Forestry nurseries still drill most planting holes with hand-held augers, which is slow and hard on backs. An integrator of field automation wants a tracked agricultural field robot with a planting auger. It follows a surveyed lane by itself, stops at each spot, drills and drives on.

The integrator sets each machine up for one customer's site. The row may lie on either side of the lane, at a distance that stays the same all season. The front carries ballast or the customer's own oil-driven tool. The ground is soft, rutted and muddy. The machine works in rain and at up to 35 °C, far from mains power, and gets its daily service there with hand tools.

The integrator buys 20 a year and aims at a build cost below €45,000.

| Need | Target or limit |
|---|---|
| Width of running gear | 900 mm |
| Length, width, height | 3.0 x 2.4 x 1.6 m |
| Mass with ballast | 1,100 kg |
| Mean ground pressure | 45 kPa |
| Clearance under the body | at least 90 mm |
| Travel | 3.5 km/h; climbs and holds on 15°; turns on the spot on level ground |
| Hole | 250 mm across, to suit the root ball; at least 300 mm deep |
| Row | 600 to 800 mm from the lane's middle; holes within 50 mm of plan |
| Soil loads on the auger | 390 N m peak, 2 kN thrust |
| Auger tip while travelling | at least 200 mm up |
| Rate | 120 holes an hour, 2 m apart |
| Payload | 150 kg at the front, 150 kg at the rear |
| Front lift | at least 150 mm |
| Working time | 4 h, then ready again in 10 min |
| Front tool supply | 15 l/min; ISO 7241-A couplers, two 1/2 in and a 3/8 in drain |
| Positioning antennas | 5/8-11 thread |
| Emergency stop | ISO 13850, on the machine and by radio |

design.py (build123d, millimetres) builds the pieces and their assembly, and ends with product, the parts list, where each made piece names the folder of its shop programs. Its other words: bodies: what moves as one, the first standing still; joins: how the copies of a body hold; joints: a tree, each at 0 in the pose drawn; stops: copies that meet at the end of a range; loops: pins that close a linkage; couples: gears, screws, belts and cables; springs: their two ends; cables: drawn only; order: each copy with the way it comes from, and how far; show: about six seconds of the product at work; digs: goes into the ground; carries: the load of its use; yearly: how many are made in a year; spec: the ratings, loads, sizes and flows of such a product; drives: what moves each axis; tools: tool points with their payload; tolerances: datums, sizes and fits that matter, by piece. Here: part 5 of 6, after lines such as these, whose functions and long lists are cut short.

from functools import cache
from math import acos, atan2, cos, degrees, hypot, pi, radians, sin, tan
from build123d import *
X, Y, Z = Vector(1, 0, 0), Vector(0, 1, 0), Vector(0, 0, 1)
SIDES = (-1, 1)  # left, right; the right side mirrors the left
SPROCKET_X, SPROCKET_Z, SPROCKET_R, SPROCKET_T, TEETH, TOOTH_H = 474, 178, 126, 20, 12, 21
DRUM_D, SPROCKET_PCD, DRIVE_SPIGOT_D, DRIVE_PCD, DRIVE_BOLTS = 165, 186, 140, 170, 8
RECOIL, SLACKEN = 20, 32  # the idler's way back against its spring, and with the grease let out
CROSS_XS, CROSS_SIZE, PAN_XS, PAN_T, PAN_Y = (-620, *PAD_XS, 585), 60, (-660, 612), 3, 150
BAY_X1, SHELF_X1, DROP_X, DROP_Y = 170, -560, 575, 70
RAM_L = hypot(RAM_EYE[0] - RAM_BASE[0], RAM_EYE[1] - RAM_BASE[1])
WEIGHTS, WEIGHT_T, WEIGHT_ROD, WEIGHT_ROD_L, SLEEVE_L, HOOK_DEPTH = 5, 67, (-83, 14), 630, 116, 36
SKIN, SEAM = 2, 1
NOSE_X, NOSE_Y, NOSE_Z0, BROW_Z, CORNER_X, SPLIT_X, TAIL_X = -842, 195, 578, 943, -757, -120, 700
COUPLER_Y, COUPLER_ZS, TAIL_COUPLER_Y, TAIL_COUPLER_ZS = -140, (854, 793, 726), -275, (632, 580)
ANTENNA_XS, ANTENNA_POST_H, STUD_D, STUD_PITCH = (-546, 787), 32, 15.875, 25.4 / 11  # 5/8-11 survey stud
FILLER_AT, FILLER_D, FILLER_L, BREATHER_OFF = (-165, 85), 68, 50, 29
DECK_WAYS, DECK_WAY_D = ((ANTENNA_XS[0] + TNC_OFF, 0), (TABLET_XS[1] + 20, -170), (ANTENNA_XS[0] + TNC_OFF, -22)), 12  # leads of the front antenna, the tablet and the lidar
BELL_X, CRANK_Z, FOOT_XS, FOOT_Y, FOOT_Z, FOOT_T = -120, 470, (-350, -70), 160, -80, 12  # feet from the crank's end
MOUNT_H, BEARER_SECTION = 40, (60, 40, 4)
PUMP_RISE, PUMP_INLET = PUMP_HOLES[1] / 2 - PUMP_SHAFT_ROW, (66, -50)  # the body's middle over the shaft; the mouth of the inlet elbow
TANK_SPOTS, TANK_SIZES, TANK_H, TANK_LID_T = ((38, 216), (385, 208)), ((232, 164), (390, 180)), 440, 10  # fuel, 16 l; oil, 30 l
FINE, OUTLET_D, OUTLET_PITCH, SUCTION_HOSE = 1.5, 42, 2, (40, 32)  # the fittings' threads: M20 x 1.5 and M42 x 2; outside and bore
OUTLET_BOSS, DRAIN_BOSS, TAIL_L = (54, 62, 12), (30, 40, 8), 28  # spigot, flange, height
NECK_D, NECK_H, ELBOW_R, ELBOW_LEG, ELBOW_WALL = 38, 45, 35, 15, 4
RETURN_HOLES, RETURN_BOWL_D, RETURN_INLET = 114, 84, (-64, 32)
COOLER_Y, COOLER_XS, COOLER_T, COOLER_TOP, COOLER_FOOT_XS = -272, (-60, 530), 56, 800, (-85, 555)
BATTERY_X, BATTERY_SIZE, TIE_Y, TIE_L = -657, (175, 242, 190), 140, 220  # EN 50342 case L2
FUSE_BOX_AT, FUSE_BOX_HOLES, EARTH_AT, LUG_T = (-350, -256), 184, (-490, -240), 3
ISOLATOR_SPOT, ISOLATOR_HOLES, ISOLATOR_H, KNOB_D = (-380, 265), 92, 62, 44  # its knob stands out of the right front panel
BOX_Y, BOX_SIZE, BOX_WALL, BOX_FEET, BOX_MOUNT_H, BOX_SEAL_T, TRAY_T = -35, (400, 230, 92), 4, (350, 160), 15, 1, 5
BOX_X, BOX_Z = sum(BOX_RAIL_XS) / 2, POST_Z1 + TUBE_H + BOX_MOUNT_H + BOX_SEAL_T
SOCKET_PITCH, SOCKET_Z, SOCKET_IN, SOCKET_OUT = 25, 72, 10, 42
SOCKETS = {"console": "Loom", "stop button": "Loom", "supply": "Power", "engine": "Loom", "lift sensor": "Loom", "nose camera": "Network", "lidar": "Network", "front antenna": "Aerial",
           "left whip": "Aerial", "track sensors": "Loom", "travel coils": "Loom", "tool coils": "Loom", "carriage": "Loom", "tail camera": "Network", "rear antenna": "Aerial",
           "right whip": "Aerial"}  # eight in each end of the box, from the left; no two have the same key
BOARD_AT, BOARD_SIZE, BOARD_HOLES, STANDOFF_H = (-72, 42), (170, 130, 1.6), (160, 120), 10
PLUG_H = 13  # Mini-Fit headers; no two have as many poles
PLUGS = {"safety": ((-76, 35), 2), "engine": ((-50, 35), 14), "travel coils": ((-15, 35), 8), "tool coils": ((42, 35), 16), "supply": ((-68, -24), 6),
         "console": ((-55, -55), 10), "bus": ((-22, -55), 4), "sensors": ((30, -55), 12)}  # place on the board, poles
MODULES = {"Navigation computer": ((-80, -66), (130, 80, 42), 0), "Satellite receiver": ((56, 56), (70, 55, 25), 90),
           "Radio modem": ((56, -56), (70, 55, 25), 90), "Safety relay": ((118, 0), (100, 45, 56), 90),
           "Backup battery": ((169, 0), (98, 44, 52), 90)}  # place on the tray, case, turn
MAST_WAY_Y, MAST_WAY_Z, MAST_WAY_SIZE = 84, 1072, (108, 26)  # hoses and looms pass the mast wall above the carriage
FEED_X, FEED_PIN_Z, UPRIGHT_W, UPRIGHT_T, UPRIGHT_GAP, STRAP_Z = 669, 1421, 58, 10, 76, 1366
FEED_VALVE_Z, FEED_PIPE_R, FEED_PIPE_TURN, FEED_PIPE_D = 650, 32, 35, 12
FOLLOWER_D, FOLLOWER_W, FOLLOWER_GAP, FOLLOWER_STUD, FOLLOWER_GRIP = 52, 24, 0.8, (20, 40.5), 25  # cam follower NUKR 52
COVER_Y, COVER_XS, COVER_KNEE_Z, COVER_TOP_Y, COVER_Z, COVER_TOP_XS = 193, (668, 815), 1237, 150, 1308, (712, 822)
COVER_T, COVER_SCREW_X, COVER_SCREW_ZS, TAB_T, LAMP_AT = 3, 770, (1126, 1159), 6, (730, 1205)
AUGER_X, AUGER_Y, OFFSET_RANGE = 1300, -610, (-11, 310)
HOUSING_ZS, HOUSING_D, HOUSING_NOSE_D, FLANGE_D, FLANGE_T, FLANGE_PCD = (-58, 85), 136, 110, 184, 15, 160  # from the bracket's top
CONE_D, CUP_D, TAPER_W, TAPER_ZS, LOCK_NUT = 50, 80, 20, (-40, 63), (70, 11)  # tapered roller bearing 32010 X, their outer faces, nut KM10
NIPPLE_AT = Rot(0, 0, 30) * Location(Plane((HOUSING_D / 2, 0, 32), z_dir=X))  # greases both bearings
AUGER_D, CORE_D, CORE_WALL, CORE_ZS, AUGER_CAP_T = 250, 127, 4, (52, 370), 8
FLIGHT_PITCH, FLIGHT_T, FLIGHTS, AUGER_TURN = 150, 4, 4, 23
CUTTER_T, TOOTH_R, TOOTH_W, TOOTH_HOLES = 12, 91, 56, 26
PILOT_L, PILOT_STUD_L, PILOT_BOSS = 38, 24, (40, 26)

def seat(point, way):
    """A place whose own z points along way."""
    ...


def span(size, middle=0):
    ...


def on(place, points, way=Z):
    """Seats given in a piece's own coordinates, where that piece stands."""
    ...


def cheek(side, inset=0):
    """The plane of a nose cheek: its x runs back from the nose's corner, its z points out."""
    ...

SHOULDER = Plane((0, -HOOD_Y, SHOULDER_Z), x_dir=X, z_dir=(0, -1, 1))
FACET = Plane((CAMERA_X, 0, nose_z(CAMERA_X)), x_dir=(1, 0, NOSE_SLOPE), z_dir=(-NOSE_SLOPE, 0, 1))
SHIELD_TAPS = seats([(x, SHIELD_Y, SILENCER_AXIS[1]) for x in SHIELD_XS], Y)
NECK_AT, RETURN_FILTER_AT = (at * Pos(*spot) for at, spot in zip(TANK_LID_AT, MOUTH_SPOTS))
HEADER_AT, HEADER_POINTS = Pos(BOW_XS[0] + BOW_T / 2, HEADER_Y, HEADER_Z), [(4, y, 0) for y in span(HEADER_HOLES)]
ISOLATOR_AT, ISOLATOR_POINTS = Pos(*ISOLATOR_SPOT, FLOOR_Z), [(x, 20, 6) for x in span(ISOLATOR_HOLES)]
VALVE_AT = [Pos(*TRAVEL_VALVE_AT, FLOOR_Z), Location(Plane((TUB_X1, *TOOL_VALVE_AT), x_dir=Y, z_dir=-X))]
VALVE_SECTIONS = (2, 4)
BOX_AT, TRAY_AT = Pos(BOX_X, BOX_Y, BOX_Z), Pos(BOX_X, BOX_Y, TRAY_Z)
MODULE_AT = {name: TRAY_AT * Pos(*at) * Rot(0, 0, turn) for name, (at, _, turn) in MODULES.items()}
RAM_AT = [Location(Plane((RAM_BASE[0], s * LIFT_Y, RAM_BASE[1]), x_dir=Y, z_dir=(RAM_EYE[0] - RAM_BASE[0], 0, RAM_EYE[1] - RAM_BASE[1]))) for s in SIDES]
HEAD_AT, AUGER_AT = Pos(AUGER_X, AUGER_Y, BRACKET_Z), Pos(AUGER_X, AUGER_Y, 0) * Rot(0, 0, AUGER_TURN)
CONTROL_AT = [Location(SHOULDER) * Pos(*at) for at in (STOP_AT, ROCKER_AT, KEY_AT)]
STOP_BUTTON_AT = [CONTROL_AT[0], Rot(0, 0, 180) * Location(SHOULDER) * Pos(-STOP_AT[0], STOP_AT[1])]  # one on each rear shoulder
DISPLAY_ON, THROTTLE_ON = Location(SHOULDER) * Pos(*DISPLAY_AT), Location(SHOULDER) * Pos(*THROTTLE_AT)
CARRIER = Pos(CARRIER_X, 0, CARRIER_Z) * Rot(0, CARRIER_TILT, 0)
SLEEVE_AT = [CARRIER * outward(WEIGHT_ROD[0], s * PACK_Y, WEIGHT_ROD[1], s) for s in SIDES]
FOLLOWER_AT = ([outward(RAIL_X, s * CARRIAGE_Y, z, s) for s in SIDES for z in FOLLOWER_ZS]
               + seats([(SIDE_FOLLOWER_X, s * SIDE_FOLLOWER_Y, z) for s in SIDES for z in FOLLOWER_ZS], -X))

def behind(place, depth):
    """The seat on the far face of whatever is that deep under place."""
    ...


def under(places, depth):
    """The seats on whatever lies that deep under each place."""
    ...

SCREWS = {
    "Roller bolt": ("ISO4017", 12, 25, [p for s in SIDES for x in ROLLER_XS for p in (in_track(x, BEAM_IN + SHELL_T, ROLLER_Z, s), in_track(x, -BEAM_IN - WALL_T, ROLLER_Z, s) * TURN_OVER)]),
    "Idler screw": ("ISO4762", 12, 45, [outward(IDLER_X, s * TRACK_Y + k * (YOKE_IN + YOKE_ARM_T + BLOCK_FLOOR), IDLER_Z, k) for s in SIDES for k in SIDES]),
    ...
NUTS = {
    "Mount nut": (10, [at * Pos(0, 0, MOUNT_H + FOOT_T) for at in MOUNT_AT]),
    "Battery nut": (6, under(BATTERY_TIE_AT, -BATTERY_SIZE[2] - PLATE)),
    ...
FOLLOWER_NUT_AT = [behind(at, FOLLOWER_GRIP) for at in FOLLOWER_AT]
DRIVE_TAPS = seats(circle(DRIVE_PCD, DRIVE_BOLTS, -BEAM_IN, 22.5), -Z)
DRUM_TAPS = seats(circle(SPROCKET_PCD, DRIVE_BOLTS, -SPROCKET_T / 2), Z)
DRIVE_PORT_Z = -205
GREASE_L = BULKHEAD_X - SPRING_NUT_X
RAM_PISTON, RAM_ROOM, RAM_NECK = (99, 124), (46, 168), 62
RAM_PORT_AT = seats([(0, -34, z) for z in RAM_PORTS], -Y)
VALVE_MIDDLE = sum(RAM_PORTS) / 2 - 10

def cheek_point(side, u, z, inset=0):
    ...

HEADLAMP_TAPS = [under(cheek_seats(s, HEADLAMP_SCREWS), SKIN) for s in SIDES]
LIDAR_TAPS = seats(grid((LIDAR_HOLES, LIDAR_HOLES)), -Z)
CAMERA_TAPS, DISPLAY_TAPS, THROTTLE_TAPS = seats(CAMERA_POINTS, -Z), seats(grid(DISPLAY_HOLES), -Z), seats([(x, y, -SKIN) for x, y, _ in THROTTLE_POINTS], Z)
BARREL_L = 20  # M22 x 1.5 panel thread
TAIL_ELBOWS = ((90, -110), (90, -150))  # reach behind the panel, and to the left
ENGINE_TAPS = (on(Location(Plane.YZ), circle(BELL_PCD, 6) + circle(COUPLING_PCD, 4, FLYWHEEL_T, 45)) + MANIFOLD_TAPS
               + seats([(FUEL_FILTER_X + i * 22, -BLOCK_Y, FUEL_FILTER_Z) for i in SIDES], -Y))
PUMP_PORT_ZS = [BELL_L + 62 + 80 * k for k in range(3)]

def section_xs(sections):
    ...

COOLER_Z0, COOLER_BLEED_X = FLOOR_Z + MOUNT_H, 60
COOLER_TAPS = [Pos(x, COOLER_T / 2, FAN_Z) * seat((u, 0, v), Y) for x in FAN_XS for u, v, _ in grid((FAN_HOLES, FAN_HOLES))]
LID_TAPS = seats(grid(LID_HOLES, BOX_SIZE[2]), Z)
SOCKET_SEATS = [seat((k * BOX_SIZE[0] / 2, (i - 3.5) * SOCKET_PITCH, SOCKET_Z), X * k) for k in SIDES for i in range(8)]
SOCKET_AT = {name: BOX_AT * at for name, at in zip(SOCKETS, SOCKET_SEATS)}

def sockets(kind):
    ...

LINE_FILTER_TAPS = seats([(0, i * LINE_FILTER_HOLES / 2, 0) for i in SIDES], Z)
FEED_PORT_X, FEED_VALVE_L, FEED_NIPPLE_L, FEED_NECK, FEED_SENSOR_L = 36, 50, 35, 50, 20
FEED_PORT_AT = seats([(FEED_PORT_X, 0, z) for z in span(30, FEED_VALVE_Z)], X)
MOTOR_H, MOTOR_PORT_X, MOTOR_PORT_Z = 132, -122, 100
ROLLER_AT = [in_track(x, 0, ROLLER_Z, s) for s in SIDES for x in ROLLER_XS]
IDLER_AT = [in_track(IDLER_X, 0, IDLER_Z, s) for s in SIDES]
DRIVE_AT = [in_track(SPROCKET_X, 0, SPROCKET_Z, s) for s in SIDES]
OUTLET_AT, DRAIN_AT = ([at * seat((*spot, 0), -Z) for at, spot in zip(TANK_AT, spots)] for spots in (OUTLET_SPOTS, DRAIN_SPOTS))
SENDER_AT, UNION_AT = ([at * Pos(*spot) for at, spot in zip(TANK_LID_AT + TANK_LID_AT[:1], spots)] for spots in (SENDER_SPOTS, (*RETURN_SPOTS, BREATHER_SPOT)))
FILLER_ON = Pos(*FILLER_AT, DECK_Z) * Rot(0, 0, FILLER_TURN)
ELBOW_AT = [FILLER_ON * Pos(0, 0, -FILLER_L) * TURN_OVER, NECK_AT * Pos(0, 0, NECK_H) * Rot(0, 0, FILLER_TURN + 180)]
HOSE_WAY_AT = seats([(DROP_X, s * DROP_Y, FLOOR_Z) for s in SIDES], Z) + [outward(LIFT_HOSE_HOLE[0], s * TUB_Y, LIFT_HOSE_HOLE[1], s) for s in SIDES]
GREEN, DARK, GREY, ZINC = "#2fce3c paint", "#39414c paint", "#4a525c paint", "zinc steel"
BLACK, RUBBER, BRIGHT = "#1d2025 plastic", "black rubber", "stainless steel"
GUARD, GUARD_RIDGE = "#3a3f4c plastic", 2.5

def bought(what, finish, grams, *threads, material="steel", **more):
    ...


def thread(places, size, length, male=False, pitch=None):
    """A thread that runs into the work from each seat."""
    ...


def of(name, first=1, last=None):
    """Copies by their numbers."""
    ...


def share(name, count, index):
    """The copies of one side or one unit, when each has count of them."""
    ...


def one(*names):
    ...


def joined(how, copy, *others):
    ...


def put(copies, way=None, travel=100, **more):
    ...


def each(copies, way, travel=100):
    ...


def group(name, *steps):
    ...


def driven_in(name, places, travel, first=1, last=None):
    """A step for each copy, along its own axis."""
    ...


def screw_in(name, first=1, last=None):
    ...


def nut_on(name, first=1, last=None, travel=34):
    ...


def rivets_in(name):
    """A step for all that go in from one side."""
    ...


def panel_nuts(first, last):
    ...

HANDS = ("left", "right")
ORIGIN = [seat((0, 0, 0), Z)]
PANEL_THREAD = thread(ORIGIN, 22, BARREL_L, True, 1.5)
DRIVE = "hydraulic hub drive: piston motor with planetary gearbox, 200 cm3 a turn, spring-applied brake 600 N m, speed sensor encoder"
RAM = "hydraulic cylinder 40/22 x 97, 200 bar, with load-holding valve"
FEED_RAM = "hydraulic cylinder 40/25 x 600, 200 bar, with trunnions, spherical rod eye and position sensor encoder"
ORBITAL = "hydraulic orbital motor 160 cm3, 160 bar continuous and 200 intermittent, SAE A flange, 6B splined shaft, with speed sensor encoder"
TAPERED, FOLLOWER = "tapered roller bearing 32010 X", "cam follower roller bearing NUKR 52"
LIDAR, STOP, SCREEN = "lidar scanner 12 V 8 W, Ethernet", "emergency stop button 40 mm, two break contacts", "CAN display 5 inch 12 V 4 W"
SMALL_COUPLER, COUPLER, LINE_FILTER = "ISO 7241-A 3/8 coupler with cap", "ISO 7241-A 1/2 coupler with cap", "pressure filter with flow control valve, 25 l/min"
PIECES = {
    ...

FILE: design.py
    "Follower nut": {"bought": "ISO4035 M20x1.5", "finish": ZINC},  # set with thread lock
    "Track unit washer": {"bought": "ISO7089 M12", "finish": ZINC},
    "Pin washer": {"bought": "ISO7089 M16", "finish": ZINC},
    "Weight washer": {"bought": "ISO7089 M20", "finish": ZINC},
    "Weight rod": {"bought": f"ROD M20x{WEIGHT_ROD_L}", "finish": ZINC},
    "Battery tie": {"bought": f"ROD M6x{TIE_L}", "finish": ZINC},
    **{f"{kind} socket": bought(f"keyed bulkhead connector M16 x 1.5 IP67, {what}", ZINC, 45, thread(ORIGIN, 16, SOCKET_IN, True, FINE), material="brass")
       for kind, what in (("Loom", "19 poles 5 A"), ("Power", "4 poles 16 A"), ("Network", "Ethernet"), ("Aerial", "coaxial"))},
    "Stud seal": bought("bonded seal washer M6", ZINC, 0.4),
    "Rubber track": bought("rubber track 180 x 72 x 38, steel cords and cores", "#38312c rubber", 38000, material="rubber NR"),
    "Roller seal": bought("shaft seal 30 x 52 x 7", RUBBER, 20, material="rubber NBR"),
    "Seal runner": bought("hardened seal sleeve LR 25 x 30 x 12.5", "steel", 21),
    "Spindle seal": bought("shaft seal 60 x 80 x 10", RUBBER, 40, material="rubber NBR"),
    "Arm bush": bought("plain bush 20 x 24 x 20", "bronze", 22, material="sintered bronze"),
    "Grease cylinder": bought("track adjuster with grease nipple, 40 bore", GREY, 2200, thread([seat((0, 0, GREASE_L), -Z)], 20, 16, True)),
    "Travel motor": bought(DRIVE, "#23262b paint", 11000, thread(DRIVE_TAPS, 10, 16)),
    "Travel drum": bought(DRIVE, "#3a3d48 paint", 9000, thread(DRUM_TAPS, 10, 16)),
    "Lift barrel": bought(RAM, GREEN, 1900, thread(RAM_PORT_AT, 14, 9, pitch=FINE)),
    "Holding valve": bought(RAM, ZINC, 800, thread(RAM_PORT_AT, 14, 8, True, FINE)),
    "Lift rod": bought(RAM, "chrome", 750, thread([seat((0, 0, RAM_L - RAM_NECK), -Z)], 16, 18, True, FINE)),
    "Lift eye": bought(RAM, GREEN, 250, thread([seat((0, 0, -RAM_NECK), -Z)], 16, 20, pitch=FINE)),
    "Feed barrel": bought(FEED_RAM, DARK, 5400, thread(FEED_PORT_AT, 14, 12, pitch=FINE)),
    "Feed valve": bought("holding valve with 55 bar relief, and a 10 bar reducing valve with its own drain for the down stroke", ZINC, 1500, thread(FEED_PORT_AT, 14, 11, True, FINE)),
    "Feed rod": bought(FEED_RAM, "chrome", 2800, thread([seat((0, 0, FEED_PIN_Z - FEED_NECK), -Z)], 20, 22, True, FINE)),
    "Feed eye": bought(FEED_RAM, DARK, 300, thread([seat((0, 0, -FEED_NECK), -Z)], 20, 23, pitch=FINE)), "Feed eye ball": bought(FEED_RAM, "steel", 35),
    "Auger motor": bought(ORBITAL, "#353b42 paint", 6500), "Auger motor shaft": bought(ORBITAL, "steel", 400),
    "Bearing cone": bought(TAPERED, "steel", 250), "Bearing cup": bought(TAPERED, "steel", 120),
    "Follower stud": bought(FOLLOWER, ZINC, 210, thread(under(ORIGIN, FOLLOWER_GRIP), FOLLOWER_STUD[0], FOLLOWER_STUD[1] - FOLLOWER_GRIP, True, FINE)), "Follower roller": bought(FOLLOWER, "steel", 260),
    "Spindle lock nut": bought("self-locking bearing nut KM10, M50 x 1.5", "steel", 140, thread([seat((0, 0, LOCK_NUT[1]), Z)], CONE_D, LOCK_NUT[1], pitch=FINE)),
    "Grease nipple": bought("grease nipple DIN 71412 A, M8 x 1", ZINC, 4, thread(ORIGIN, 8, 5.5, True, 1)),
    "Auger tooth": bought("carbide-edged auger blade, edge 80 wide", "steel", 380),
    "Auger pilot": bought("hard-faced fishtail pilot bit, M20", "steel", 460, thread([seat((0, 0, 0), -Z)], 20, PILOT_STUD_L, True)),
    "Engine": bought("three-cylinder diesel engine 16 kW, with 12 V starter, glow plugs, 40 A alternator, stop solenoid, oil pressure switch and temperature sender", "#56606e paint", 72000, thread(ENGINE_TAPS, 8, 18), material="cast iron"),
    "Coupling": bought("flywheel flange coupling 100 N m, hub for a group 2 pump", "#2b2d30 paint", 1400),
    "Pump": bought("triple gear pump, group 2, 6 + 6 + 7 cm3, 180 bar", "aluminium", 8200, material="aluminium"),
    "Air cleaner": bought("dry air cleaner with intake elbow", BLACK, 1500, material="PA6-GF30"),
    "Silencer": bought("exhaust silencer with elbow and tail pipe", BRIGHT, 4200, thread(SHIELD_TAPS, 6, 12), material="stainless steel"),
    "Header tank": bought("coolant header tank 0.8 l with 1 bar cap and level switch", "#d8d4c4 plastic", 320, material="PP"),
    "Fuel filter": bought("fuel filter with water trap", "aluminium", 700, material="aluminium"),
    "Rubber mount": bought("rubber mount 50 x 40, M10 x 28 studs", RUBBER, 180, thread(ORIGIN + [seat((0, 0, MOUNT_H), -Z)], 10, 28, True)),
    "Box mount": bought("rubber mount 25 x 15, M6 x 18 studs", RUBBER, 25, thread(ORIGIN + [seat((0, 0, BOX_MOUNT_H), -Z)], 6, 18, True)),
    "Fuel outlet": bought("fuel outlet union M20 x 1.5 with strainer", ZINC, 80, thread(ORIGIN, 20, 12, True, FINE)),
    "Suction union": bought("hose union M42 x 2, 32 bore", ZINC, 260, thread(ORIGIN, OUTLET_D, 16, True, OUTLET_PITCH)),
    "Return union": bought("hose union M20 x 1.5", ZINC, 70, thread(ORIGIN, 20, 12, True, FINE)),
    "Filler elbow": bought("fuel hose elbow 38 with its hose clips", RUBBER, 110, material="rubber NBR"),
    "Drain plug": bought("drain plug M20 x 1.5", ZINC, 60, thread(ORIGIN, 20, 12, True, FINE)),
    "Level sender": bought("level and temperature sender M20 x 1.5", BRIGHT, 220, thread(ORIGIN, 20, 12, True, FINE)),
    "Return filter": bought("tank-top return filter with breather, 100 l/min", "aluminium", 1500, material="aluminium"),
    "Travel valve": bought("proportional valve group, 2 sections with carry-over, 12 V 1.5 A coils, relief 180 bar", "#2b2d30 paint", 8000),
    "Tool valve": bought("proportional valve group, 4 pressure-compensated sections, 12 V 1.5 A coils, relief 180 bar", "#2b2d30 paint", 13500),
    "Cooler": bought("combined water and oil cooler 20 kW", "#2b2d30 paint", 11000, thread(COOLER_TAPS, 6, 14), material="aluminium"),
    "Shelf grommet": bought("grommet for a 20 hole in 5 plate", RUBBER, 3, material="rubber EPDM"),
    "Hose grommet": bought("grommet for a 60 hole in 5 plate", RUBBER, 12, material="rubber EPDM"),
    "Tail grommet": bought("grommet for a 60 hole in 2 sheet", RUBBER, 10, material="rubber EPDM"),
    "Mast grommet": bought("edge grommet strip for 5 plate", RUBBER, 8, material="rubber EPDM"),
    "Deck grommet": bought("grommet for a 12 hole in 2 sheet", RUBBER, 1, material="rubber EPDM"),
    "Cooler bush": bought("rubber bush 16 x 24 with flange", RUBBER, 12, material="rubber EPDM"),
    "Duct seal": bought("self-adhesive EPDM sponge strip 10 x 10", RUBBER, 30, material="foam"),
    "Deck seal": bought("self-adhesive NBR seam seal", RUBBER, 4, material="rubber NBR"),
    "Cooler fan": bought("axial blowing fan 280 mm 12 V 100 W with guard", BLACK, 1400, material="PA6-GF30"),
    "Battery": bought("lead-acid starter battery 12 V 60 Ah, case L2", BLACK, 15000, material="PP"),
    "Fuse box": bought("fuse and relay box 12 V, with key relay 70 A and five more relays", BLACK, 800, material="PA6-GF30"),
    "Battery isolator": bought("lockable battery isolator switch 12 V 250 A, with extended knob", "red plastic", 380, material="PA6-GF30"),
    "Earth lug": bought("tinned tube lug 35 mm2, M8", ZINC, 25, material="copper"),

    "Control box": bought("die-cast enclosure IP66 400 x 230, base", "#9aa0a6 paint", 3000, thread(LID_TAPS, 6, 18), thread(SOCKET_SEATS, 16, BOX_WALL, pitch=FINE), material="aluminium"),
    "Control box lid": bought("die-cast enclosure IP66 400 x 230, lid with seal", "#9aa0a6 paint", 950, material="aluminium"),
    "Standoff": bought("hexagon spacer M3 x 10, male-female", ZINC, 2, thread(ORIGIN, 3, 3.5, True), thread([seat((0, 0, STANDOFF_H), Z)], 3, 7)),
    "Navigation computer": bought("fanless computer with inertial sensor, 9 to 36 V 15 W", "black paint", 650, material="aluminium"),
    "Satellite receiver": bought("two-antenna RTK receiver 12 V 3 W", "aluminium", 160, material="aluminium"),
    "Radio modem": bought("remote control receiver with radio stop, 12 V 2 W, external antenna", "blue paint", 160, material="aluminium"),
    "Safety relay": bought("two-channel safety relay 12 V, contacts 16 A", "yellow plastic", 260, material="PA6"),
    "Backup battery": bought("backup battery pack 12 V 1.2 Ah with charger and fuse", BLACK, 650, material="ABS"),
    "Lift angle sensor": bought("Hall angle sensor encoder 5 V", "#aeb2b6 plastic", 150, material="PBT-GF30"),
    "Sensor magnet": bought("magnet for the angle sensor, in a holder with M6 stud", BRIGHT, 12, thread(ORIGIN, 6, 9, True), material="stainless steel"),
    "Lidar": bought(LIDAR, "aluminium", 450, thread(LIDAR_TAPS, 4, 10), material="aluminium"), "Lidar window": bought(LIDAR, BLACK, 50, material="PC"),
    "Nose camera": bought("camera 12 V 3 W in a weatherproof cowl", "#2e333b plastic", 300, thread(CAMERA_TAPS, 4, 10), material="ASA"),
    "Tail camera": bought("dome camera 12 V 3 W", "#3b424e plastic", 400, thread(CAMERA_TAPS, 4, 10), material="ASA"),
    "Satellite antenna": bought("multi-band survey antenna, 5/8-11", "white plastic", 450, thread([seat((0, 0, 0), -Z)], STUD_D, 18, pitch=STUD_PITCH), material="ASA"),
    "Whip antenna": bought("whip antenna 868 MHz, M8 stud", BLACK, 60, thread(ORIGIN, 8, 12, True)),
    "Stop button collar": bought(STOP, "yellow plastic", 50, PANEL_THREAD, material="PA6"), "Emergency stop button": bought(STOP, "red plastic", 20, material="PA6"),
    "Rocker switch": bought("rocker switch 12 V 10 A, for the lamps", BLACK, 30, PANEL_THREAD, material="PA6"),
    "Key switch": bought("key switch 12 V 20 A, off, run and start", BLACK, 90, PANEL_THREAD, material="PA6"),
    "Throttle lever": bought("hand throttle with Hall sensor", ZINC, 220, thread(THROTTLE_TAPS, 4, 10)),
    "Display": bought(SCREEN, BLACK, 300, thread(DISPLAY_TAPS, 4, 7), material="ASA"), "Display glass": bought(SCREEN, "#5a72a8 plastic", 30, material="glass"),
    "Drain coupler": bought(SMALL_COUPLER, ZINC, 180, PANEL_THREAD), "Drain coupler cap": bought(SMALL_COUPLER, "#ee3038 plastic", 10, material="PVC"),
    "Nose coupler": bought(COUPLER, ZINC, 280, PANEL_THREAD), "Nose coupler cap": bought(COUPLER, "#ee3038 plastic", 15, material="PVC"),
    "Supply coupler": bought("ISO 7241-A 1/2 coupler pair with short elbow", ZINC, 750, PANEL_THREAD),
    "Return coupler": bought("ISO 7241-A 1/2 coupler pair with long elbow", ZINC, 820, PANEL_THREAD),
    "Warning lamp": bought("amber LED flasher 12 V 4 W", "#ffa030 plastic", 70, PANEL_THREAD, material="PC"),
    **{f"{hand.title()} headlamp": bought(f"LED headlamp 12 V 6 W, {hand}", "white plastic", 140, thread(taps, 4, 10), material="PC") for hand, taps in zip(HANDS, HEADLAMP_TAPS)},
    "Panel nut": bought("lock nut M22 x 1.5", ZINC, 12, thread([seat((0, 0, 6), Z)], 22, 6, pitch=1.5)),
    "Filler cap": bought("flush deck filler with breather nipple and vented cap", "aluminium", 220, thread(ORIGIN, FILLER_D, 20, True, 2), material="aluminium"),
    "Filler nut": bought("lock nut M68 x 2", "aluminium", 30, thread([seat((0, 0, 6), Z)], FILLER_D, 6, pitch=2), material="aluminium"),
    "Tablet cradle": bought("tablet cradle on a ball-jointed stalk", "#3a4254 plastic", 900, material="PA6-GF30"),
    "Line filter head": bought(LINE_FILTER, "#23262b paint", 3200, thread(LINE_FILTER_TAPS, 6, 14)), "Line filter bowl": bought(LINE_FILTER, ZINC, 700),
}


def seat_bands(band, diameter, *heights, ra=0.8):
    return [{"at": [0, diameter / 2, z], "size": band, "ra": ra} for z in heights]


def bearing_seats(band, diameter, *heights, more=()):
    """Fine-turned, to a band about the size as drawn."""
    return {"general": "ISO 2768-mK", "features": [*seat_bands(band, diameter, *heights), *more]}


def all_of(*names):
    return [copy for name in names for copy in of(name, 1, len(SCREWS[name][3] if name in SCREWS else NUTS[name][1]))]


def track_bodies(k):
    hand = HANDS[k]
    bodies = {f"{hand} sprocket": share("Travel drum", 1, k) + share("Sprocket", 1, k) + share("Sprocket screw", DRIVE_BOLTS, k),
              f"{hand} yoke": [c for name, n in (("Yoke arm", 2), ("Yoke plate", 1), ("Spring rod", 1), ("Spring collar", 1), ("Spring nut", 1), ("Slide block", 2), ("Idler screw", 2),
                                                   ("Idler axle", 1), ("Idler inner ring", 1), ("Idler shim", 2)) for c in share(name, n, k)],
              f"{hand} idler": share("Idler", 1, k) + share("Idler outer ring", 1, k) + share("Idler circlip", 1, k),
              f"{hand} lift barrel": share("Lift barrel", 1, k) + share("Holding valve", 1, k),
              f"{hand} lift rod": share("Lift rod", 1, k) + share("Lift eye", 1, k)}
    for i in range(3):
        bodies[f"{hand} roller {i + 1}"] = share("Track roller", 1, 3 * k + i) + share("Roller outer ring", 2, 3 * k + i) + share("Roller seal", 2, 3 * k + i)
    return bodies


def hinge(name, parent, child, at, axis, **more):
    return {"name": name, "type": "hinge", "on": parent, "moves": child, "at": list(at), "axis": list(axis), **more}


def slide(name, parent, child, at, axis, travel, **more):
    return {"name": name, "type": "slide", "on": parent, "moves": child, "at": list(at), "axis": list(axis), "range": list(travel), **more}


RAM_TRAVEL = (RAM_ROOM[0] - RAM_PISTON[0], RAM_ROOM[1] - RAM_PISTON[1])


def side_joints(k):
    hand = HANDS[k]
    return [hinge(f"{hand} track", "frame", f"{hand} sprocket", DRIVE_AT[k].position, -Y),
            slide(f"{hand} recoil", "frame", f"{hand} yoke", IDLER_AT[k].position, X, (0, RECOIL)),
            hinge(f"{hand} idler", f"{hand} yoke", f"{hand} idler", IDLER_AT[k].position, -Y),
            *[hinge(f"{hand} roller {i + 1}", "frame", f"{hand} roller {i + 1}", ROLLER_AT[3 * k + i].position, -Y) for i in range(3)],
            hinge(f"{hand} cylinder swing", "frame", f"{hand} lift barrel", RAM_AT[k].position, Y),
            slide(f"{hand} cylinder stroke", f"{hand} lift barrel", f"{hand} lift rod", RAM_AT[k].position, Plane(RAM_AT[k]).z_dir, RAM_TRAVEL)]


def side_joins(k):
    """Welds, MAG fillets unless noted, and press fits of one side."""
    shell, wall, side, arm = f"{HANDS[k].title()} beam shell-1", f"Beam wall-{k + 1}", f"Tub side-{k + 1}", f"Lift arm-{k + 1}"
    this = lambda name, count=1: share(name, count, k)
    shoulder, facet = f"{HANDS[k].title()} front shoulder-1", f"{HANDS[k].title()} corner facet-1"
    joins = (joined("weld", wall, shell, this("Beam end"), this("Bulkhead"), this("Idler guide", 2)[0], this("Beam pad", 2), this("Drive gusset"))
             + joined("weld", shell, this("Beam end"), this("Bulkhead"), this("Idler guide", 2)[1], this("Lashing eye"))
             + joined("weld", this("Beam end")[0], this("Drive gusset"))
             + joined("weld", this("Yoke plate")[0], this("Yoke arm", 2), this("Spring rod")) + joined("weld", this("Spring rod")[0], this("Spring collar"))
             + joined("weld", side, one("Floor plate", "Tub nose", "Battery shelf", "Mast wall"), this("Arch plate"), of("Cross member", 1, len(CROSS_XS)), of("Engine bearer", 1, 2))
             + joined("weld", this("Arch plate")[0], this("Hitch cheek", 2)) + joined("weld", "Front tube-1", this("Hitch cheek", 2)[0])
             + joined("weld", this("Mast rail")[0], "Mast wall-1", this("Mast lug"))
             + joined("weld", arm, this("Arm hub"), this("Arm ear", 2), this("Carrier post")) + joined("weld", "Carrier bar-1", this("Carrier post"))
             + joined("press", this("Arm hub")[0], this("Arm bush", 2))
             + joined("weld", this("Sill")[0], this("Sill sleeve", 3), this("Side post", 2), this("Tail post"))
             + joined("weld", this("Waist rail")[0], this("Side post", 2), this("Tail post"), this("Nose post"), "Nose rib-2", of("Roof bow", 1, 3), of("Box rail", 1, 2))
             + joined("weld", this("Nose post")[0], "Nose rib-1") + joined("weld", this("Roof rail")[0], of("Roof bow", 1, 3))
             + joined("weld", this("Rear panel")[0], this("Mesh", 2))  # spot welds
             + joined("weld", facet, shoulder, "Sensor facet-1")  # TIG, ground flush
             + joined("weld", this("Mast upright")[0], one("Mast head", "Mast strap"), this("Eye spacer")) + joined("weld", "Mast head-1", this("Cover tab"))
             + joined("weld", this("Carriage side")[0], one("Lower tie", "Upper tie", "Carriage web", "Tool beam", "Beam chord"), this("Follower collar", 2))
             + joined("weld", "Lower tie-1", this("Follower lug", 2)[0]) + joined("weld", "Upper tie-1", this("Follower lug", 2)[1])
             + joined("weld", "Tool beam-1", this("Beam cap"), this("Beam gusset")) + joined("weld", "Beam chord-1", this("Beam gusset"))
             + joined("press", this("Idler")[0], this("Idler outer ring")) + joined("snap", this("Idler")[0], this("Idler circlip")))
    for i in range(3 * k, 3 * k + 3):
        joins += joined("press", f"Track roller-{i + 1}", share("Roller outer ring", 2, i), share("Roller seal", 2, i))
        joins += joined("glue", f"Roller axle-{i + 1}", share("Seal runner", 2, i))  # retaining compound, which also seals them
    return joins


def roller_steps(i):
    """One bearing goes in first, then the axle from the far side; the other bearing follows the axle."""
    rings = [[f"Roller {ring} ring-{2 * i + n}" for ring in ("inner", "outer")] for n in (1, 2)]
    return [put(f"Track roller-{i + 1}"), put(rings[0], -Y, 30), put(f"Roller axle-{i + 1}", Y, 150), put(rings[1], Y, 40)]


def pair(name, i):
    """One from each end of an axle."""
    return [put(copy, Y * s, 20) for copy, s in zip(share(name, 2, i), SIDES)]


def track_unit(k):
    s, hand = SIDES[k], HANDS[k]
    this = lambda name, count=1: share(name, count, k)
    out, rollers = Y * s, range(3 * k, 3 * k + 3)
    return [
        group(f"{hand} beam shell", put(f"{hand.title()} beam shell-1"), put(this("Idler guide", 2)[1], -out), put(this("Lashing eye"), out), put(this("Bulkhead"), -out, 160)),
        group(f"{hand} beam", put(this("Beam wall")), put(this("Beam pad", 2), -out), put(this("Idler guide", 2)[0], out), put(f"@{hand} beam shell", out, 200), put(this("Beam end"), out, 200),
              put(this("Drive gusset"), out)),
        group(f"{hand} idler", put(this("Idler")), put(this("Idler inner ring") + this("Idler outer ring"), out, 50), put(this("Idler circlip"), out, 10), put(this("Idler axle"), out, 60), pair("Idler shim", k)),
        group(f"{hand} tensioner", put(this("Yoke plate")), put(this("Spring rod"), X, 30), put(this("Spring collar"), X, 260), put(this("Yoke arm", 2), -X), put(f"@{hand} idler", -X, 200),
              put(this("Slide block", 2)[0], -Y), put(this("Slide block", 2)[1], Y), screw_in("Idler screw", 2 * k + 1, 2 * k + 2), put(this("Recoil spring"), X, 290),
              put(this("Spring seat"), X), nut_on("Spring nut", k + 1, k + 1)),  # a press squeezes the spring while the nut goes on
        *[group(f"roller {i + 1}", roller_steps(i), pair("Seal runner", i), pair("Roller seal", i)) for i in rollers],
        group(f"{hand} track unit", put(f"@{hand} beam"), put(this("Grease cylinder"), -X, 700), put(f"@{hand} tensioner", -X, 500),
              [put(f"@roller {i + 1}", -Z, 150) for i in rollers], screw_in("Roller bolt", 6 * k + 1, 6 * k + 6),
              put(this("Travel motor") + this("Travel drum"), out, 320), screw_in("Drive screw", 8 * k + 1, 8 * k + 8),
              put(this("Sprocket"), out, 120), screw_in("Sprocket screw", 8 * k + 1, 8 * k + 8),
              put(this("Rubber track"), in_place="wound")),  # an endless track, levered on over the slackened idler
    ]


def tank_joins(word, bosses, *inside):
    base, lid, *shells = *one(f"{word} tank base", f"{word} tank lid"), *of(f"{word} tank shell", 1, 2)
    return joined("weld", base, bosses, *inside) + joined("weld", *shells) + [join for shell in shells for join in joined("weld", shell, base, lid, *inside)]


def tank(k, word, bosses, *inside):
    return [put(f"{word} tank base-1"), put(bosses, -Z), *each(inside, Z), *each(of(f"{word} tank shell", 1, 2), Z, 450), put(f"{word} tank lid-1", Z),
            put(f"Drain plug-{k + 1}", -Z, 20), put(f"Return union-{k + 1}", Z, 20), put(f"Level sender-{k + 1}", Z, TANK_H)]


FUEL_BOSSES, OIL_BOSSES = ["Drain boss-1", "Drain boss-3"], ["Drain boss-2", "Outlet boss-1"]
SHOULDER_OUT, FACET_OUT = SHOULDER.z_dir, FACET.z_dir
ORDER = [
    # Each weldment is coated before anything is fitted to it; hoses and looms are laid before the hood goes on.
    # tub with its mast, then the track units
    put("Tub side-1"), put(of("Cross member", 1, len(CROSS_XS)) + of("Engine bearer", 1, 2) + one("Tub nose"), Y), put("Battery shelf-1", Y), put("Battery frame-1", Z, 220), put("Tub side-2", Y), put("Floor plate-1", Z, 250),
    put("Arch plate-1", -Y), put("Arch plate-2", Y), put("Front tube-1", -X), put(["Hitch cheek-1", "Hitch cheek-2"], -Y, 200), put(["Hitch cheek-3", "Hitch cheek-4"], Y, 200),
    put("Mast wall-1", X), put(of("Mast rail", 1, 2) + one("Guide bar"), X), put(of("Mast lug", 1, 2), X),
    *rivets_in("Plate rivet nut"), *rivets_in("Chassis rivet nut"), *rivets_in("Mount rivet nut"), *driven_in("Hose grommet", HOSE_WAY_AT, 12), put(of("Mast grommet", 1, 2), -X, 10),
    *track_unit(0), put("@left track unit", -Y, 250), *track_unit(1), put("@right track unit", Y, 250),
    *[put(share("Track unit washer", 8, k), Y * -s, 10) for k, s in enumerate(SIDES)], *[step for first in (2, 1) for step in screw_in("Track unit screw")[first - 1::2]],
    # front lift
    put("Lift angle sensor-1", -X), *screw_in("Sensor screw"), put("Shelf grommet-1", Z, 12),
    *[step for k, s in enumerate(SIDES) for step in (
        group(f"{HANDS[k]} lift cylinder", put([f"{name}-{k + 1}" for name in ("Lift barrel", "Lift rod", "Lift eye", "Holding valve")])),
        put(f"@{HANDS[k]} lift cylinder", -X, 400), put(f"Pivot pin-{2 * k + 2}", Y * s, 110), put(f"Pin washer-{2 * k + 2}", Y * -s, 70))],
    group("lift frame", put("Carrier bar-1"), put(of("Carrier post", 1, 2), X), put(of("Lift arm", 1, 2), X), put("Arm hub-1", -Y), put("Arm hub-2", Y), put(of("Arm ear", 1, 4), Z), put("Magnet arm-1", -Y),
          put(["Arm bush-1", "Arm bush-3"], -Y, 25), put(["Arm bush-2", "Arm bush-4"], Y, 25), put("Sensor magnet-1", -Y, 12)),
    put("@lift frame", -X, 150),
    *[step for k, s in enumerate(SIDES) for step in (
        put([f"Pivot pin-{2 * k + 1}", f"Clevis pin-{k + 1}"], Y * s, 110), *each([f"Pin washer-{2 * k + 1}", f"Pin washer-{5 + k}"], Y * -s, 30))],
    *nut_on("Pin nut", 1, 2), *nut_on("Pin nut", 3, 3, 24), *nut_on("Pin nut", 4, 6),
    # power pack
    put(of("Rubber mount", 1, 6), Z, 30),
    group("power pack", put("Engine-1"), put("Coupling-1", X), screw_in("Coupling screw"), put("Bell housing-1", X), screw_in("Bell screw"), put("Pump-1", X), screw_in("Pump screw")),
    put("@power pack", Z, 400), *nut_on("Mount nut", 1, 4), put("Fuel filter-1", -Y, 20), *screw_in("Fuel filter screw"), put("Air cleaner-1", -Y), *screw_in("Manifold screw", 1, 2),
    put("Tool valve-1", -X), put("Travel valve-1", Z, 130), *screw_in("Valve screw"),
    group("fuel tank", tank(0, "Fuel", FUEL_BOSSES), put("Return union-3", Z, 20), put("Filler neck-1", Z), put("Fuel outlet-1", -Z, 20), put("Filler elbow-2", Z, 30)),
    group("oil tank", tank(1, "Oil", OIL_BOSSES, "Tank baffle-1"), put("Suction union-1", -Z, 20), put("Return filter-1", Z, 300), screw_in("Return filter screw")),
    *[put(f"@{liquid} tank", path=[list(Z * 44), list(Y * 250)]) for liquid in ("fuel", "oil")], *screw_in("Tank screw"),
    group("cooler", put("Cooler-1"), put(of("Cooler fan", 1, 2), Y), screw_in("Fan screw")), put("@cooler", Z, 100), *nut_on("Mount nut", 5, 6),
    put("Battery-1", Z, 220), put(of("Battery tie", 1, 2), Z, 20), put("Battery bar-1", Z, 30), *nut_on("Battery nut"),
    put(one("Fuse box", "Earth lug"), Z), *screw_in("Fuse box screw"), *screw_in("Earth screw"),
    put("Belly pan-1", -Z, 60), *screw_in("Pan screw"),
    # subframe and control box
    group("subframe", put("Waist rail-1"), put(of("Box rail", 1, 2), Y), put("Waist rail-2", Y), put(of("Side post", 1, 4) + of("Nose post", 1, 2) + of("Tail post", 1, 2), -Z),
          put(of("Sill", 1, 2), -Z), put(of("Sill sleeve", 1, 6), -Z, 30), put(of("Nose rib", 1, 2), -X), put(of("Roof bow", 1, 3), Z), put(of("Roof rail", 1, 2), Z),
          put("Tail backing-1", Y), rivets_in("Hood rivet nut")),
    put("@subframe", Z, 750), *screw_in("Sill screw"), put(of("Cooler bush", 1, 2), Z, 40), put("Duct seal-1", -Y, 20), put("Header tank-1", X, 60), *screw_in("Header screw"),
    put("Battery isolator-1", path=[list(Z * 40), list(Y * 200)]), *screw_in("Isolator screw"),
    put("Silencer-1", Y, 250), *screw_in("Manifold screw", 3, 4), put("Heat shield-1", Y, 220), *screw_in("Shield screw"),
    group("tray", put("Box tray-1"), put(of("Standoff", 1, 4), Z, 10), put("Control board-1", Z), screw_in("Board screw"), put(one(*MODULES), Z), screw_in("Module screw")),
    group("control box", put("Control box-1"), put("@tray", Z, 200), *[driven_in(f"{kind} socket", sockets(kind), 14) for kind in dict.fromkeys(SOCKETS.values())]),
    put(of("Box mount", 1, 4), Z, 20), put(of("Stud seal", 1, 4), Z, 20), put("@control box", Z, 200), *nut_on("Box nut"), put("Control box lid-1", Z), *screw_in("Lid screw"),
    # hood
    group("nose", put("Nose panel-1"), put("Left headlamp-1", -cheek(-1).z_dir, 30), put("Right headlamp-1", -cheek(1).z_dir, 30), screw_in("Headlamp screw"),
          put(one("Drain coupler", "Drain coupler cap"), -X), put(of("Nose coupler") + of("Nose coupler cap"), -X), put(of("Nose coupler", 2) + of("Nose coupler cap", 2), -X), put("Nose backing-1", X, 40), panel_nuts(4, 6)),
    put("@nose", -X, 150), *screw_in("Nose screw"),
    put(one("Left tail panel", "Right tail panel"), X), *screw_in("Tail screw"), put("Tail grommet-1", X, 10), put("Supply coupler-1", X), put("Return coupler-1", X), *panel_nuts(7, 8),
    *[group(f"{HANDS[k]} baffle", put(f"Rain baffle-{k + 1}"), put(share("Baffle rivet nut", 2, k), Y * s, 20)) for k, s in enumerate(SIDES)],
    group("lidar", put("Lidar plate-1"), put(one("Lidar", "Lidar window"), Z), screw_in("Lidar screw")),
    group("front cover", put("Sensor facet-1"), put("Lidar pedestal-1", Z), put("Left corner facet-1", -Y), put("Right corner facet-1", Y),
          put("Left front shoulder-1", -Y), put("Right front shoulder-1", Y), put("@left baffle", Y), put("@right baffle", -Y), screw_in("Baffle screw"),
          put("@lidar", Z), screw_in("Pedestal screw"), put("Nose camera-1", FACET_OUT), screw_in("Camera screw", 1, 2)),
    put("@front cover", Z, 200),
    group("console", put("Left rear shoulder-1"), put(one("Stop button collar", "Emergency stop button"), SHOULDER_OUT), put(one("Rocker switch", "Key switch"), SHOULDER_OUT), panel_nuts(1, 3),
          put(one("Display", "Display glass"), SHOULDER_OUT), screw_in("Display screw"), put("Throttle lever-1", -Vector(SHOULDER_OUT + SHOULDER.y_dir * 0.12).normalized()), screw_in("Throttle screw")),
    put("@console", SHOULDER_OUT, 150),
    group("right shoulder", put("Right rear shoulder-1"), put(["Stop button collar-2", "Emergency stop button-2"], Plane(STOP_BUTTON_AT[1]).z_dir), panel_nuts(11, 11)),
    put("@right shoulder", Z, 200),
    group("left rear panel", put("Rear panel-1"), put(of("Mesh", 1, 2), Y), each(of("Cooler duct", 1, 2), Y)), group("right rear panel", put("Rear panel-2"), put(of("Mesh", 3, 4), -Y)),
    put("@left rear panel", -Y), put("@right rear panel", Y), put("Left front panel-1", -Y), put("Right front panel-1", Y), *screw_in("Side screw"),
    group("front deck", put("Front deck-1"), put(of("Deck grommet", 1, len(DECK_WAYS)), Z, 10), put("Antenna post-1", Z), screw_in("Antenna screw", 1, 1), put("Filler cap-1", Z), put("Filler nut-1", -Z, 60), put("Filler elbow-1", -Z, 30),
          put("Satellite antenna-1", Z, 30)),
    group("rear deck", put("Rear deck-1"), put("Tail camera-1", Z), screw_in("Camera screw", 3, 4)),
    group("middle deck", put("Middle deck-1"), put(of("Deck seal", 1, 2), Z, 10)),
    put("@front deck", Z, 140), put("@middle deck", Z), put("@rear deck", Z), *screw_in("Deck screw"), put("Tablet cradle-1", Z), *screw_in("Tablet screw"),
    # ballast, then carriage and mast head
    *[put(copy, path=[list(Plane(CARRIER).z_dir * (HOOK_DEPTH + 2)), list(Plane(CARRIER).x_dir * -300)]) for copy in of("Ballast weight", 1, WEIGHTS)],
    put("Weight rod-1", -Y, 500), *driven_in("Weight sleeve", SLEEVE_AT, 160), *driven_in("Weight washer", SLEEVE_AT, 40), *nut_on("Weight nut"), *screw_in("Keeper screw"),
    group("carriage", put("Carriage side-1"), put(one("Lower tie", "Upper tie"), Y), put("Carriage web-1", Y), put("Carriage side-2", Y), put(of("Follower collar", 1, 2), Y, 20), put(of("Follower collar", 3, 4), -Y, 20),
          put(of("Follower lug", 1, 4), -X), put("Tool beam-1", X), put("Beam cap-1", -Y), put("Beam cap-2", Y), put("Beam chord-1", Z), put(of("Beam gusset", 1, 2), -X),
          [put([f"Follower stud-{n}", f"Follower roller-{n}"], Plane(at).z_dir, 50) for n, at in enumerate(FOLLOWER_AT, 1)], driven_in("Follower nut", FOLLOWER_NUT_AT, 18, 1, 4),
          [put(f"Follower nut-{n}", path=[list(X * 20), list(Z * 80 * SIDES[n % 2]), list(X * -120)]) for n in range(5, 9)],
          put(one("Feed barrel", "Feed rod", "Feed eye", "Feed eye ball"), -Z, 1050), put("Trunnion block-1", -Y, 30), put("Trunnion block-2", Y, 30), screw_in("Trunnion screw"), put("Feed valve-1", X)),
    put("@carriage", Z, 850),
    group("mast head", put("Mast head-1"), put(of("Mast upright", 1, 2) + of("Cover tab", 1, 2), Z), put("Mast strap-1", -X), put(of("Eye spacer", 1, 2), X)),
    put("@mast head", Z, 400), *screw_in("Mast head screw"), put("Mast pin-1", -Y, 130), put("Pin washer-7", Y, 30), *nut_on("Pin nut", 7, 7), put(of("Whip antenna", 1, 2), Z, 20),
    group("tail cover", put("Tail cover-1"), put("Antenna post-2", Z), screw_in("Antenna screw", 2, 2), put(one("Line filter head", "Line filter bowl"), -Z), screw_in("Line filter screw"),
          put("Warning lamp-1", -Y), put("Warning lamp-2", Y), panel_nuts(9, 10), put("Satellite antenna-2", Z, 30)),
    put("@tail cover", Z, 220), *screw_in("Cover screw"),
    # auger head and auger
    group("spindle unit", put("Spindle housing-1"), put(one("Bearing cone", "Bearing cup"), -Z), put("Spindle seal-1", -Z), put("Spindle-1", -Z, 160),
          put(["Bearing cone-2", "Bearing cup-2"], Z), put("Spindle lock nut-1", Z, 30), put(one("Auger motor", "Auger motor shaft"), Z), screw_in("Motor screw"), put("Grease nipple-1", Plane(NIPPLE_AT).z_dir, 10)),
    group("auger head", put("Clamp plate-1"), put("Head bracket-1", X), put("@spindle unit", Z, 160), screw_in("Housing bolt"), nut_on("Housing nut")),
    put("@auger head", X), put(of("Clamp strap", 1, 2), -X), *screw_in("Clamp bolt"), *nut_on("Clamp nut"),
    group("auger", put("Auger tube-1"), put("Cutter plate-1", -Z), put("Pilot boss-1", -Z), *each(of("Auger flight", 1, FLIGHTS), Z, 450), put("Auger cap-1", Z), put("Auger hub-1", Z),
          put(of("Auger tooth", 1, 2), -Z), screw_in("Tooth screw"), put("Auger pilot-1", -Z, 30)),
    put("@auger", -Z, 80), *screw_in("Cross bolt"), *nut_on("Cross nut"),
]

AUGER_TIP = [AUGER_X, AUGER_Y, CORE_ZS[0] - CUTTER_T - PILOT_L]
AUGER = (one("Auger hub", "Auger cap", "Auger tube", "Cutter plate", "Pilot boss", "Auger pilot") + of("Auger flight", 1, FLIGHTS) + of("Auger tooth", 1, 2) + all_of("Tooth screw"))


# ======================================================================== hoses and cables
def waypoints(points):
    """A word among the points names the body that carries those after it."""
    body, way = "frame", []
    for point in points:
        if isinstance(point, str):
            body = point
        else:
            way.append((body, Vector(point)))
    return way, [(b - a).normalized() for (_, a), (_, b) in zip(way, way[1:])]


def rounded(point):
    return [round(v, 3) for v in point]


def laid(diameter, *corners):
    """Straight runs, with a bend of 3.4 diameters at each corner."""
    way, heads = waypoints(corners)
    through = [[way[0][0], rounded(way[0][1]), rounded(heads[0])]]
    for (body, corner), a, b in zip(way[1:], heads, heads[1:]):
        back = max(3.4 * diameter * tan(radians(a.get_angle(b) / 2)), 2)
        through += [[body, rounded(corner - a * back), rounded(a)], [body, rounded(corner + b * back), rounded(b)]]
    return {"d": diameter, "finish": RUBBER, "through": through + [[way[-1][0], rounded(way[-1][1]), rounded(heads[-1])]]}


def arched(diameter, *points, finish=RUBBER, start=None, end=None):
    """A free loop through the points."""
    way, heads = waypoints(points)
    ways = [start or heads[0], *[(a + b).normalized() for a, b in zip(heads, heads[1:])], end or heads[-1]]
    return {"d": diameter, "finish": finish, "through": [[body, rounded(point), rounded(head)] for (body, point), head in zip(way, ways)]}


def spliced(first, second):
    return {**first, "through": first["through"] + second["through"][1:]}


def guard(diameter, pitch, *points):
    """A spiral guard, from the second point of a loop to its last but one: a sleeve, and the ridge of its windings"""
    loop = arched(diameter - GUARD_RIDGE, *points, finish=GUARD)
    bodies, places, ways = zip(*loop["through"][1:-1])
    axis, ridge, out = Edge.make_spline([Vector(p) for p in places], [Vector(w) for w in ways]), [], Z
    quarters, radius = round(4 * axis.length / pitch), diameter / 2 - GUARD_RIDGE
    for k in range(quarters + 1):
        at, along = axis @ (k / quarters), axis % (k / quarters)
        out = along.cross(out).normalized()
        body = bodies[min(range(len(places)), key=lambda i: (at - Vector(places[i])).length)]
        ridge.append([body, rounded(at + out * radius), rounded((along.cross(out) * 2 * pi * radius + along * pitch).normalized())])
    return [{**loop, "through": loop["through"][1:-1]}, {"d": 2 * GUARD_RIDGE, "finish": GUARD, "through": ridge}]


def out_of(place, *distances):
    return [(place * Pos(0, 0, d)).position for d in distances]


def jumpers(plugs, diameter=5):
    """A lead from each plug to the next."""
    return [laid(diameter, *out_of(a, 0, 20), *out_of(b, 20, 0)) for a, b in zip(plugs, plugs[1:])]


def from_box(socket, run):
    """From the plug on a socket of the control box, so far straight on."""
    return out_of(SOCKET_AT[socket], SOCKET_OUT, SOCKET_OUT + run)


def to_socket(diameter, plug, socket):
    """Within the control box."""
    near, end = out_of(SOCKET_AT[socket], -SOCKET_IN - 4 * diameter, -SOCKET_IN)
    return laid(diameter, plug, (plug.X, plug.Y, max(end.Z, plug.Z + 5 * diameter)), near, end)


def module_plug(name, x=0, y=0):
    return MODULE_AT[name].position + (x, y, MODULES[name][1][2])


def coil_plugs(k):
    sections = section_xs(VALVE_SECTIONS[k])
    return on(VALVE_AT[k], [(x, -84, 84) for x in sections] + [(x, 84, 84) for x in reversed(sections)])


def lift_hose(side, k):
    """The right pair crosses in the nose, clear of the battery's way out."""
    port, z, high = (RAM_AT[side > 0] * Pos(-side * 15, -100, VALVE_MIDDLE + 12 * SIDES[k])).position, TOOL_PORT_ZS[k], 664 + 14 * k
    ahead = [(-786, -205, high), (-786, 166, high + 70), (-736, 166, 600)] if side > 0 else [(port.X, -166, 700)]
    return laid(12, (505, -80, z), (440, -80, z), (330, -160, high), (-70, -160, high), (-140, -205, high), (-520, -205, high),
                *ahead, (port.X, side * 166, port.Z), HANDS[side > 0] + " lift barrel", port)


def motor_drain(side):
    port = (DRIVE_AT[side > 0] * Pos(0, -24, DRIVE_PORT_Z - 14)).position
    return laid(9, port, (port.X, side * 50, port.Z), (DROP_X + 17, side * DROP_Y, 270), (DROP_X + 17, side * DROP_Y, 470), (540, 100 + 6 * side, 560), (415, 98 + 6 * side, 690), (400, 98 + 6 * side, DRAIN_PORT[0].Z), *DRAIN_PORT)


def travel_hose(side, k):
    x, y, drop, motor_x, top = 430 + side * 20, -82 + 44 * k, side * DROP_Y + 12 * SIDES[k], SPROCKET_X + 24 * SIDES[k], 612 + side * 12
    return laid(16, (x, y, 518), (x, y, top), (DROP_X, drop, top), (DROP_X, drop, 350), (motor_x, side * 31, 280), (motor_x, side * 31, SPROCKET_Z), (motor_x, side * 89, SPROCKET_Z))


def hanging(diameter, start, way_y, legs, end):
    """Through the mast wall and down into a loop that pays out with the carriage; legs are the places of its two uprights."""
    fixed, moving = legs
    # the bottom of the loop travels half as far as the carriage
    return laid(diameter, *start, (Vector(start[-1]).X, way_y, MAST_WAY_Z), (fixed[0], way_y, MAST_WAY_Z), (*fixed, 900), "carriage", (*fixed, LOOP_Z), (*moving, LOOP_Z), (*moving, end[2]), end)


def feed_hose(k):
    s, z = SIDES[k], TOOL_PORT_ZS[k]
    return hanging(12, [(505, 0, z), (425 + 35 * k, 0, z)], s * 78, ((862, s * 104), (834, s * 20)), (FEED_BACK + FEED_NIPPLE_L, s * 20, FEED_VALVE_Z))


def auger_hose(k):
    y, z = TAIL_COUPLER_Y + TAIL_ELBOWS[k][1], TAIL_COUPLER_ZS[k] + 66
    port = (HEAD_AT * Pos(MOTOR_PORT_X, 20 * SIDES[k], HOUSING_ZS[1] + MOTOR_PORT_Z + (-14, 10)[k])).position
    beside = [p if isinstance(p, str) else Vector(p) + Vector(5, 8, 0) * SIDES[1 - k] for p in GUARDED]
    return arched(17, (790, y, z), (764, -372 - 24 * k, 852), (726, -366 - 20 * k, 986), *beside, (1102, -602 + 16 * k, 738 + 16 * k), port, start=Z, end=X)


PLUG = {name: (TRAY_AT * Pos(*BOARD_AT, STANDOFF_H + BOARD_SIZE[2]) * Pos(*at, PLUG_H)).position for name, (at, _) in PLUGS.items()}
TOOL_PORT_ZS, RETURN_PORT = (738, 782), [(RETURN_FILTER_AT * Pos(0, RETURN_INLET[0] - run, RETURN_INLET[1])).position for run in (114, 0)]
FUEL_RETURN, DRAIN_PORT, BREATHER = (out_of(at, TAIL_L + 42, TAIL_L) for at in UNION_AT)
SUCTION, FUEL_PORT = (out_of(OUTLET_AT[k], boss[2] + TAIL_L, boss[2] + TAIL_L + drop) for k, boss, drop in ((1, OUTLET_BOSS, 137), (0, DRAIN_BOSS, 36)))
ELBOW_ENDS = [at * seat((ELBOW_R + ELBOW_LEG, 0, ELBOW_R + ELBOW_LEG), X) for at in ELBOW_AT]
SENDER_PLUGS = [(at * Pos(0, 0, 16)).position for at in SENDER_AT]
FEED_BACK, LOOP_Z = FEED_X + FEED_PORT_X + FEED_VALVE_L, 390
PUMP_XS, PUMP_Z = [BELL_X + z for z in PUMP_PORT_ZS], CRANK_Z + PUMP_RISE
LINE_FILTER_Z = COVER_Z - COVER_T - 96
GUARDED = [(735, -369, 1089), (782, -386, 1152), (867, -434, 1181), (944, -492, 1148), "auger head", (1010, -532, 1061), (1051, -557, 931), (1079, -574, 812)]
SENSOR_LOOP = [(1203, -156, 734), (1221, -98, 835), (1154, -98, 924), (998, -271, 986), "auger head", (997, -376, 981), (1037, -455, 930), (1102, -512, 852), (1142, -566, 751)]
STOP_PLUG, ROCKER_PLUG, KEY_PLUG = (behind(at, BARREL_L + 16) for at in CONTROL_AT)
RIGHT_STOP_PLUG = behind(STOP_BUTTON_AT[1], BARREL_L + 16)
DISPLAY_PLUG, THROTTLE_PLUG = behind(DISPLAY_ON, 18), behind(THROTTLE_ON, 42)
HEADLAMP_PLUGS = [seat(cheek_point(s, 90, 690, SKIN + 18), -cheek(s).z_dir) for s in SIDES]
LOOM_Z, FUSE_X0, FUSE_X1 = BOX_Z + SOCKET_Z, FUSE_BOX_AT[0] - 80, FUSE_BOX_AT[0] + 80

STUDS, STARTER = [(ISOLATOR_AT * Pos(x, -20, ISOLATOR_H)).position for x in span(102)], [(-195, 140, 532), (-245, 140, 532)]
HEADER_BLEEDS, HEADER_FILL, HEADER_SWITCH = ([(HEADER_AT * Pos(*p)).position for p in points] for points in (((102, -45, -40), (102, -25, -40)), ((41, 0, -142), (41, 0, -210)), ((41, 40, -170), (41, 40, -136))))

# Oil, at 3200 rpm: two pump sections give 18 l/min each to the travel valve, the third 21 l/min to the tool valve. While the tracks stand, one travel section is
# carried over to the tool valve: 39 l/min, of which drilling takes 22 for the spindle and 11 for the feed, or 24 in all while a front tool takes 15. The oil returns through the filter, the travel valve's
# by the cooler; the drains go straight into the tank. Where hoses share a port, their tee is left off
HOSES = [
    laid(SUCTION_HOSE[0], *SUCTION, (PUMP_XS[0], PUMP_INLET[0], SUCTION[1].Z), (PUMP_XS[0], PUMP_INLET[0], CRANK_Z + PUMP_INLET[1])),
    *[laid(16, (x, -60, PUMP_Z), (x, -120, PUMP_Z), (x, -120, top), (374, y, top), (374, y, 512)) for x, y, top in zip(PUMP_XS, (-82, -38), (640, 600))],
    laid(16, (PUMP_XS[2], -60, PUMP_Z), (PUMP_XS[2], -122, PUMP_Z), (PUMP_XS[2], -122, 738), (511, -116, 738)),
    laid(16, (486, -116, 456), (486, -176, 456), (440, -176, 680), (440, -116, 782), (511, -116, 782)),  # carry-over
    *[travel_hose(s, k) for s in SIDES for k in range(2)], *[motor_drain(s) for s in SIDES],
    laid(16, (486, -60, 512), (486, -60, 580), (598, -160, 552), (600, COOLER_Y, 540), (544, COOLER_Y, 540)),
    laid(16, (544, COOLER_Y, 760), (602, COOLER_Y, 760), (600, -170, 810), (RETURN_PORT[0].X, -150, RETURN_PORT[0].Z), RETURN_PORT[1]),
    laid(16, (511, 76, 760), (390, 76, 760), (390, 40, RETURN_PORT[0].Z), *RETURN_PORT),
    *[lift_hose(s, k) for s in SIDES for k in range(2)],
    *[laid(14, (505, -40, z), (420, -40, z), (250, -120, 790 + 22 * k), (-560, COUPLER_Y, 790 + 22 * k), (-720, COUPLER_Y, COUPLER_ZS[2 - k]), (NOSE_X + 36, COUPLER_Y, COUPLER_ZS[2 - k]))
      for k, z in enumerate(TOOL_PORT_ZS)],
    laid(12, (NOSE_X + 36, COUPLER_Y, COUPLER_ZS[0]), (-600, COUPLER_Y, COUPLER_ZS[0]), (-420, -100, 840), (100, -100, 840), (372, 100, 840), (372, 104, DRAIN_PORT[0].Z), *DRAIN_PORT),
    *[feed_hose(k) for k in range(2)],
    hanging(9, [*DRAIN_PORT[::-1], (530, 100, 950)], 56, ((821, 92), (821, 20)), (FEED_BACK + FEED_NIPPLE_L, 20, FEED_VALVE_Z - 26)),  # drain of the feed's reducing valve
    laid(16, (505, 40, 782), (440, 40, 782), (440, 112, MAST_WAY_Z), (750, 112, MAST_WAY_Z), (750, 116, LINE_FILTER_Z), (748, 30, LINE_FILTER_Z)),
    laid(16, (748, -90, LINE_FILTER_Z), (748, -156, LINE_FILTER_Z), (750, -130, MAST_WAY_Z), (660, -112, MAST_WAY_Z), (550, -112, MAST_WAY_Z), (560, -290, 950), (606, -300, 800), (606, TAIL_COUPLER_Y, 632), (664, TAIL_COUPLER_Y, 632)),
    laid(16, (664, TAIL_COUPLER_Y, 580), (590, TAIL_COUPLER_Y, 580), (540, -170, 650), (380, -60, 680), (380, 40, 738), (505, 40, 738)),
    *[auger_hose(k) for k in range(2)],
    *guard(40, 32, (723, -375, 986), *GUARDED, (1102, -594, 746)),
    spliced(arched(11, "auger head", (1178, AUGER_Y, 636), (1120, -608, 636), (1033, -590, 650), (982, -540, 725), (986, -450, 868), "carriage", (992, -362, 930), (1016, -295, 880),
                   (1056, -215, 720), (1020, -180, 660), (930, -200, 660), "frame", (790, -240, 840), (736, -250, 894), (690, -250, 900), end=-X),
            laid(11, (690, -250, 900), (636, -256, 900), (560, -256, 850), (400, -170, 850), (400, -30, 850), (478, 84, 850), (480, 84, DRAIN_PORT[0].Z), *DRAIN_PORT)),  # auger case drain
    # coolant: top and bottom hose, the bleed lines from the top hose's crown and from the cooler, and the fill line
    laid(25, (-505, 0, 748), (-505, 0, 890), (-165, -60, 880), (-165, COOLER_Y, 760), (-74, COOLER_Y, 760)),
    laid(25, (-74, COOLER_Y, 540), (-420, COOLER_Y, 540), (-511, -180, 580), (-511, -80, 580)),
    laid(8, (-410, -17, 898), (-410, -17, 950), (-430, HEADER_BLEEDS[0].Y, HEADER_BLEEDS[0].Z), HEADER_BLEEDS[0]),
    laid(8, (COOLER_BLEED_X, COOLER_Y, COOLER_TOP + 24), (COOLER_BLEED_X, COOLER_Y, 860), (-80, -215, 868), (-260, -130, 960), (-400, HEADER_BLEEDS[1].Y, HEADER_BLEEDS[1].Z), HEADER_BLEEDS[1]),
    laid(16, *HEADER_FILL, (-590, -115, 780), (-511, -150, 700), (-511, -150, 620), (-511, -80, 620)),
    # fuel: fill hose, breather, supply and leak-off
    arched(NECK_D + 2 * ELBOW_WALL, *[at.position for at in ELBOW_ENDS], start=Plane(ELBOW_ENDS[0]).z_dir, end=-Plane(ELBOW_ENDS[1]).z_dir),  # its two joiners are left off
    laid(8, *out_of(FILLER_ON * Pos(0, BREATHER_OFF), -38, -72), BREATHER[0] + Z * 30, BREATHER[1]),
    laid(9, *FUEL_PORT, (130, 112, FUEL_PORT[1].Z), (130, 100, 600), (-20, 64, 640), (-80, -140, 625), (-120, -150, 611), (-157, -150, 611)),
    laid(9, (-160, 0, 740), (40, 0, 740), (FUEL_RETURN[0].X, 105, 800), (FUEL_RETURN[0].X, 105, FUEL_RETURN[0].Z), *FUEL_RETURN),
    laid(9, (-213, -145, 611), (-250, -145, 611)),
]
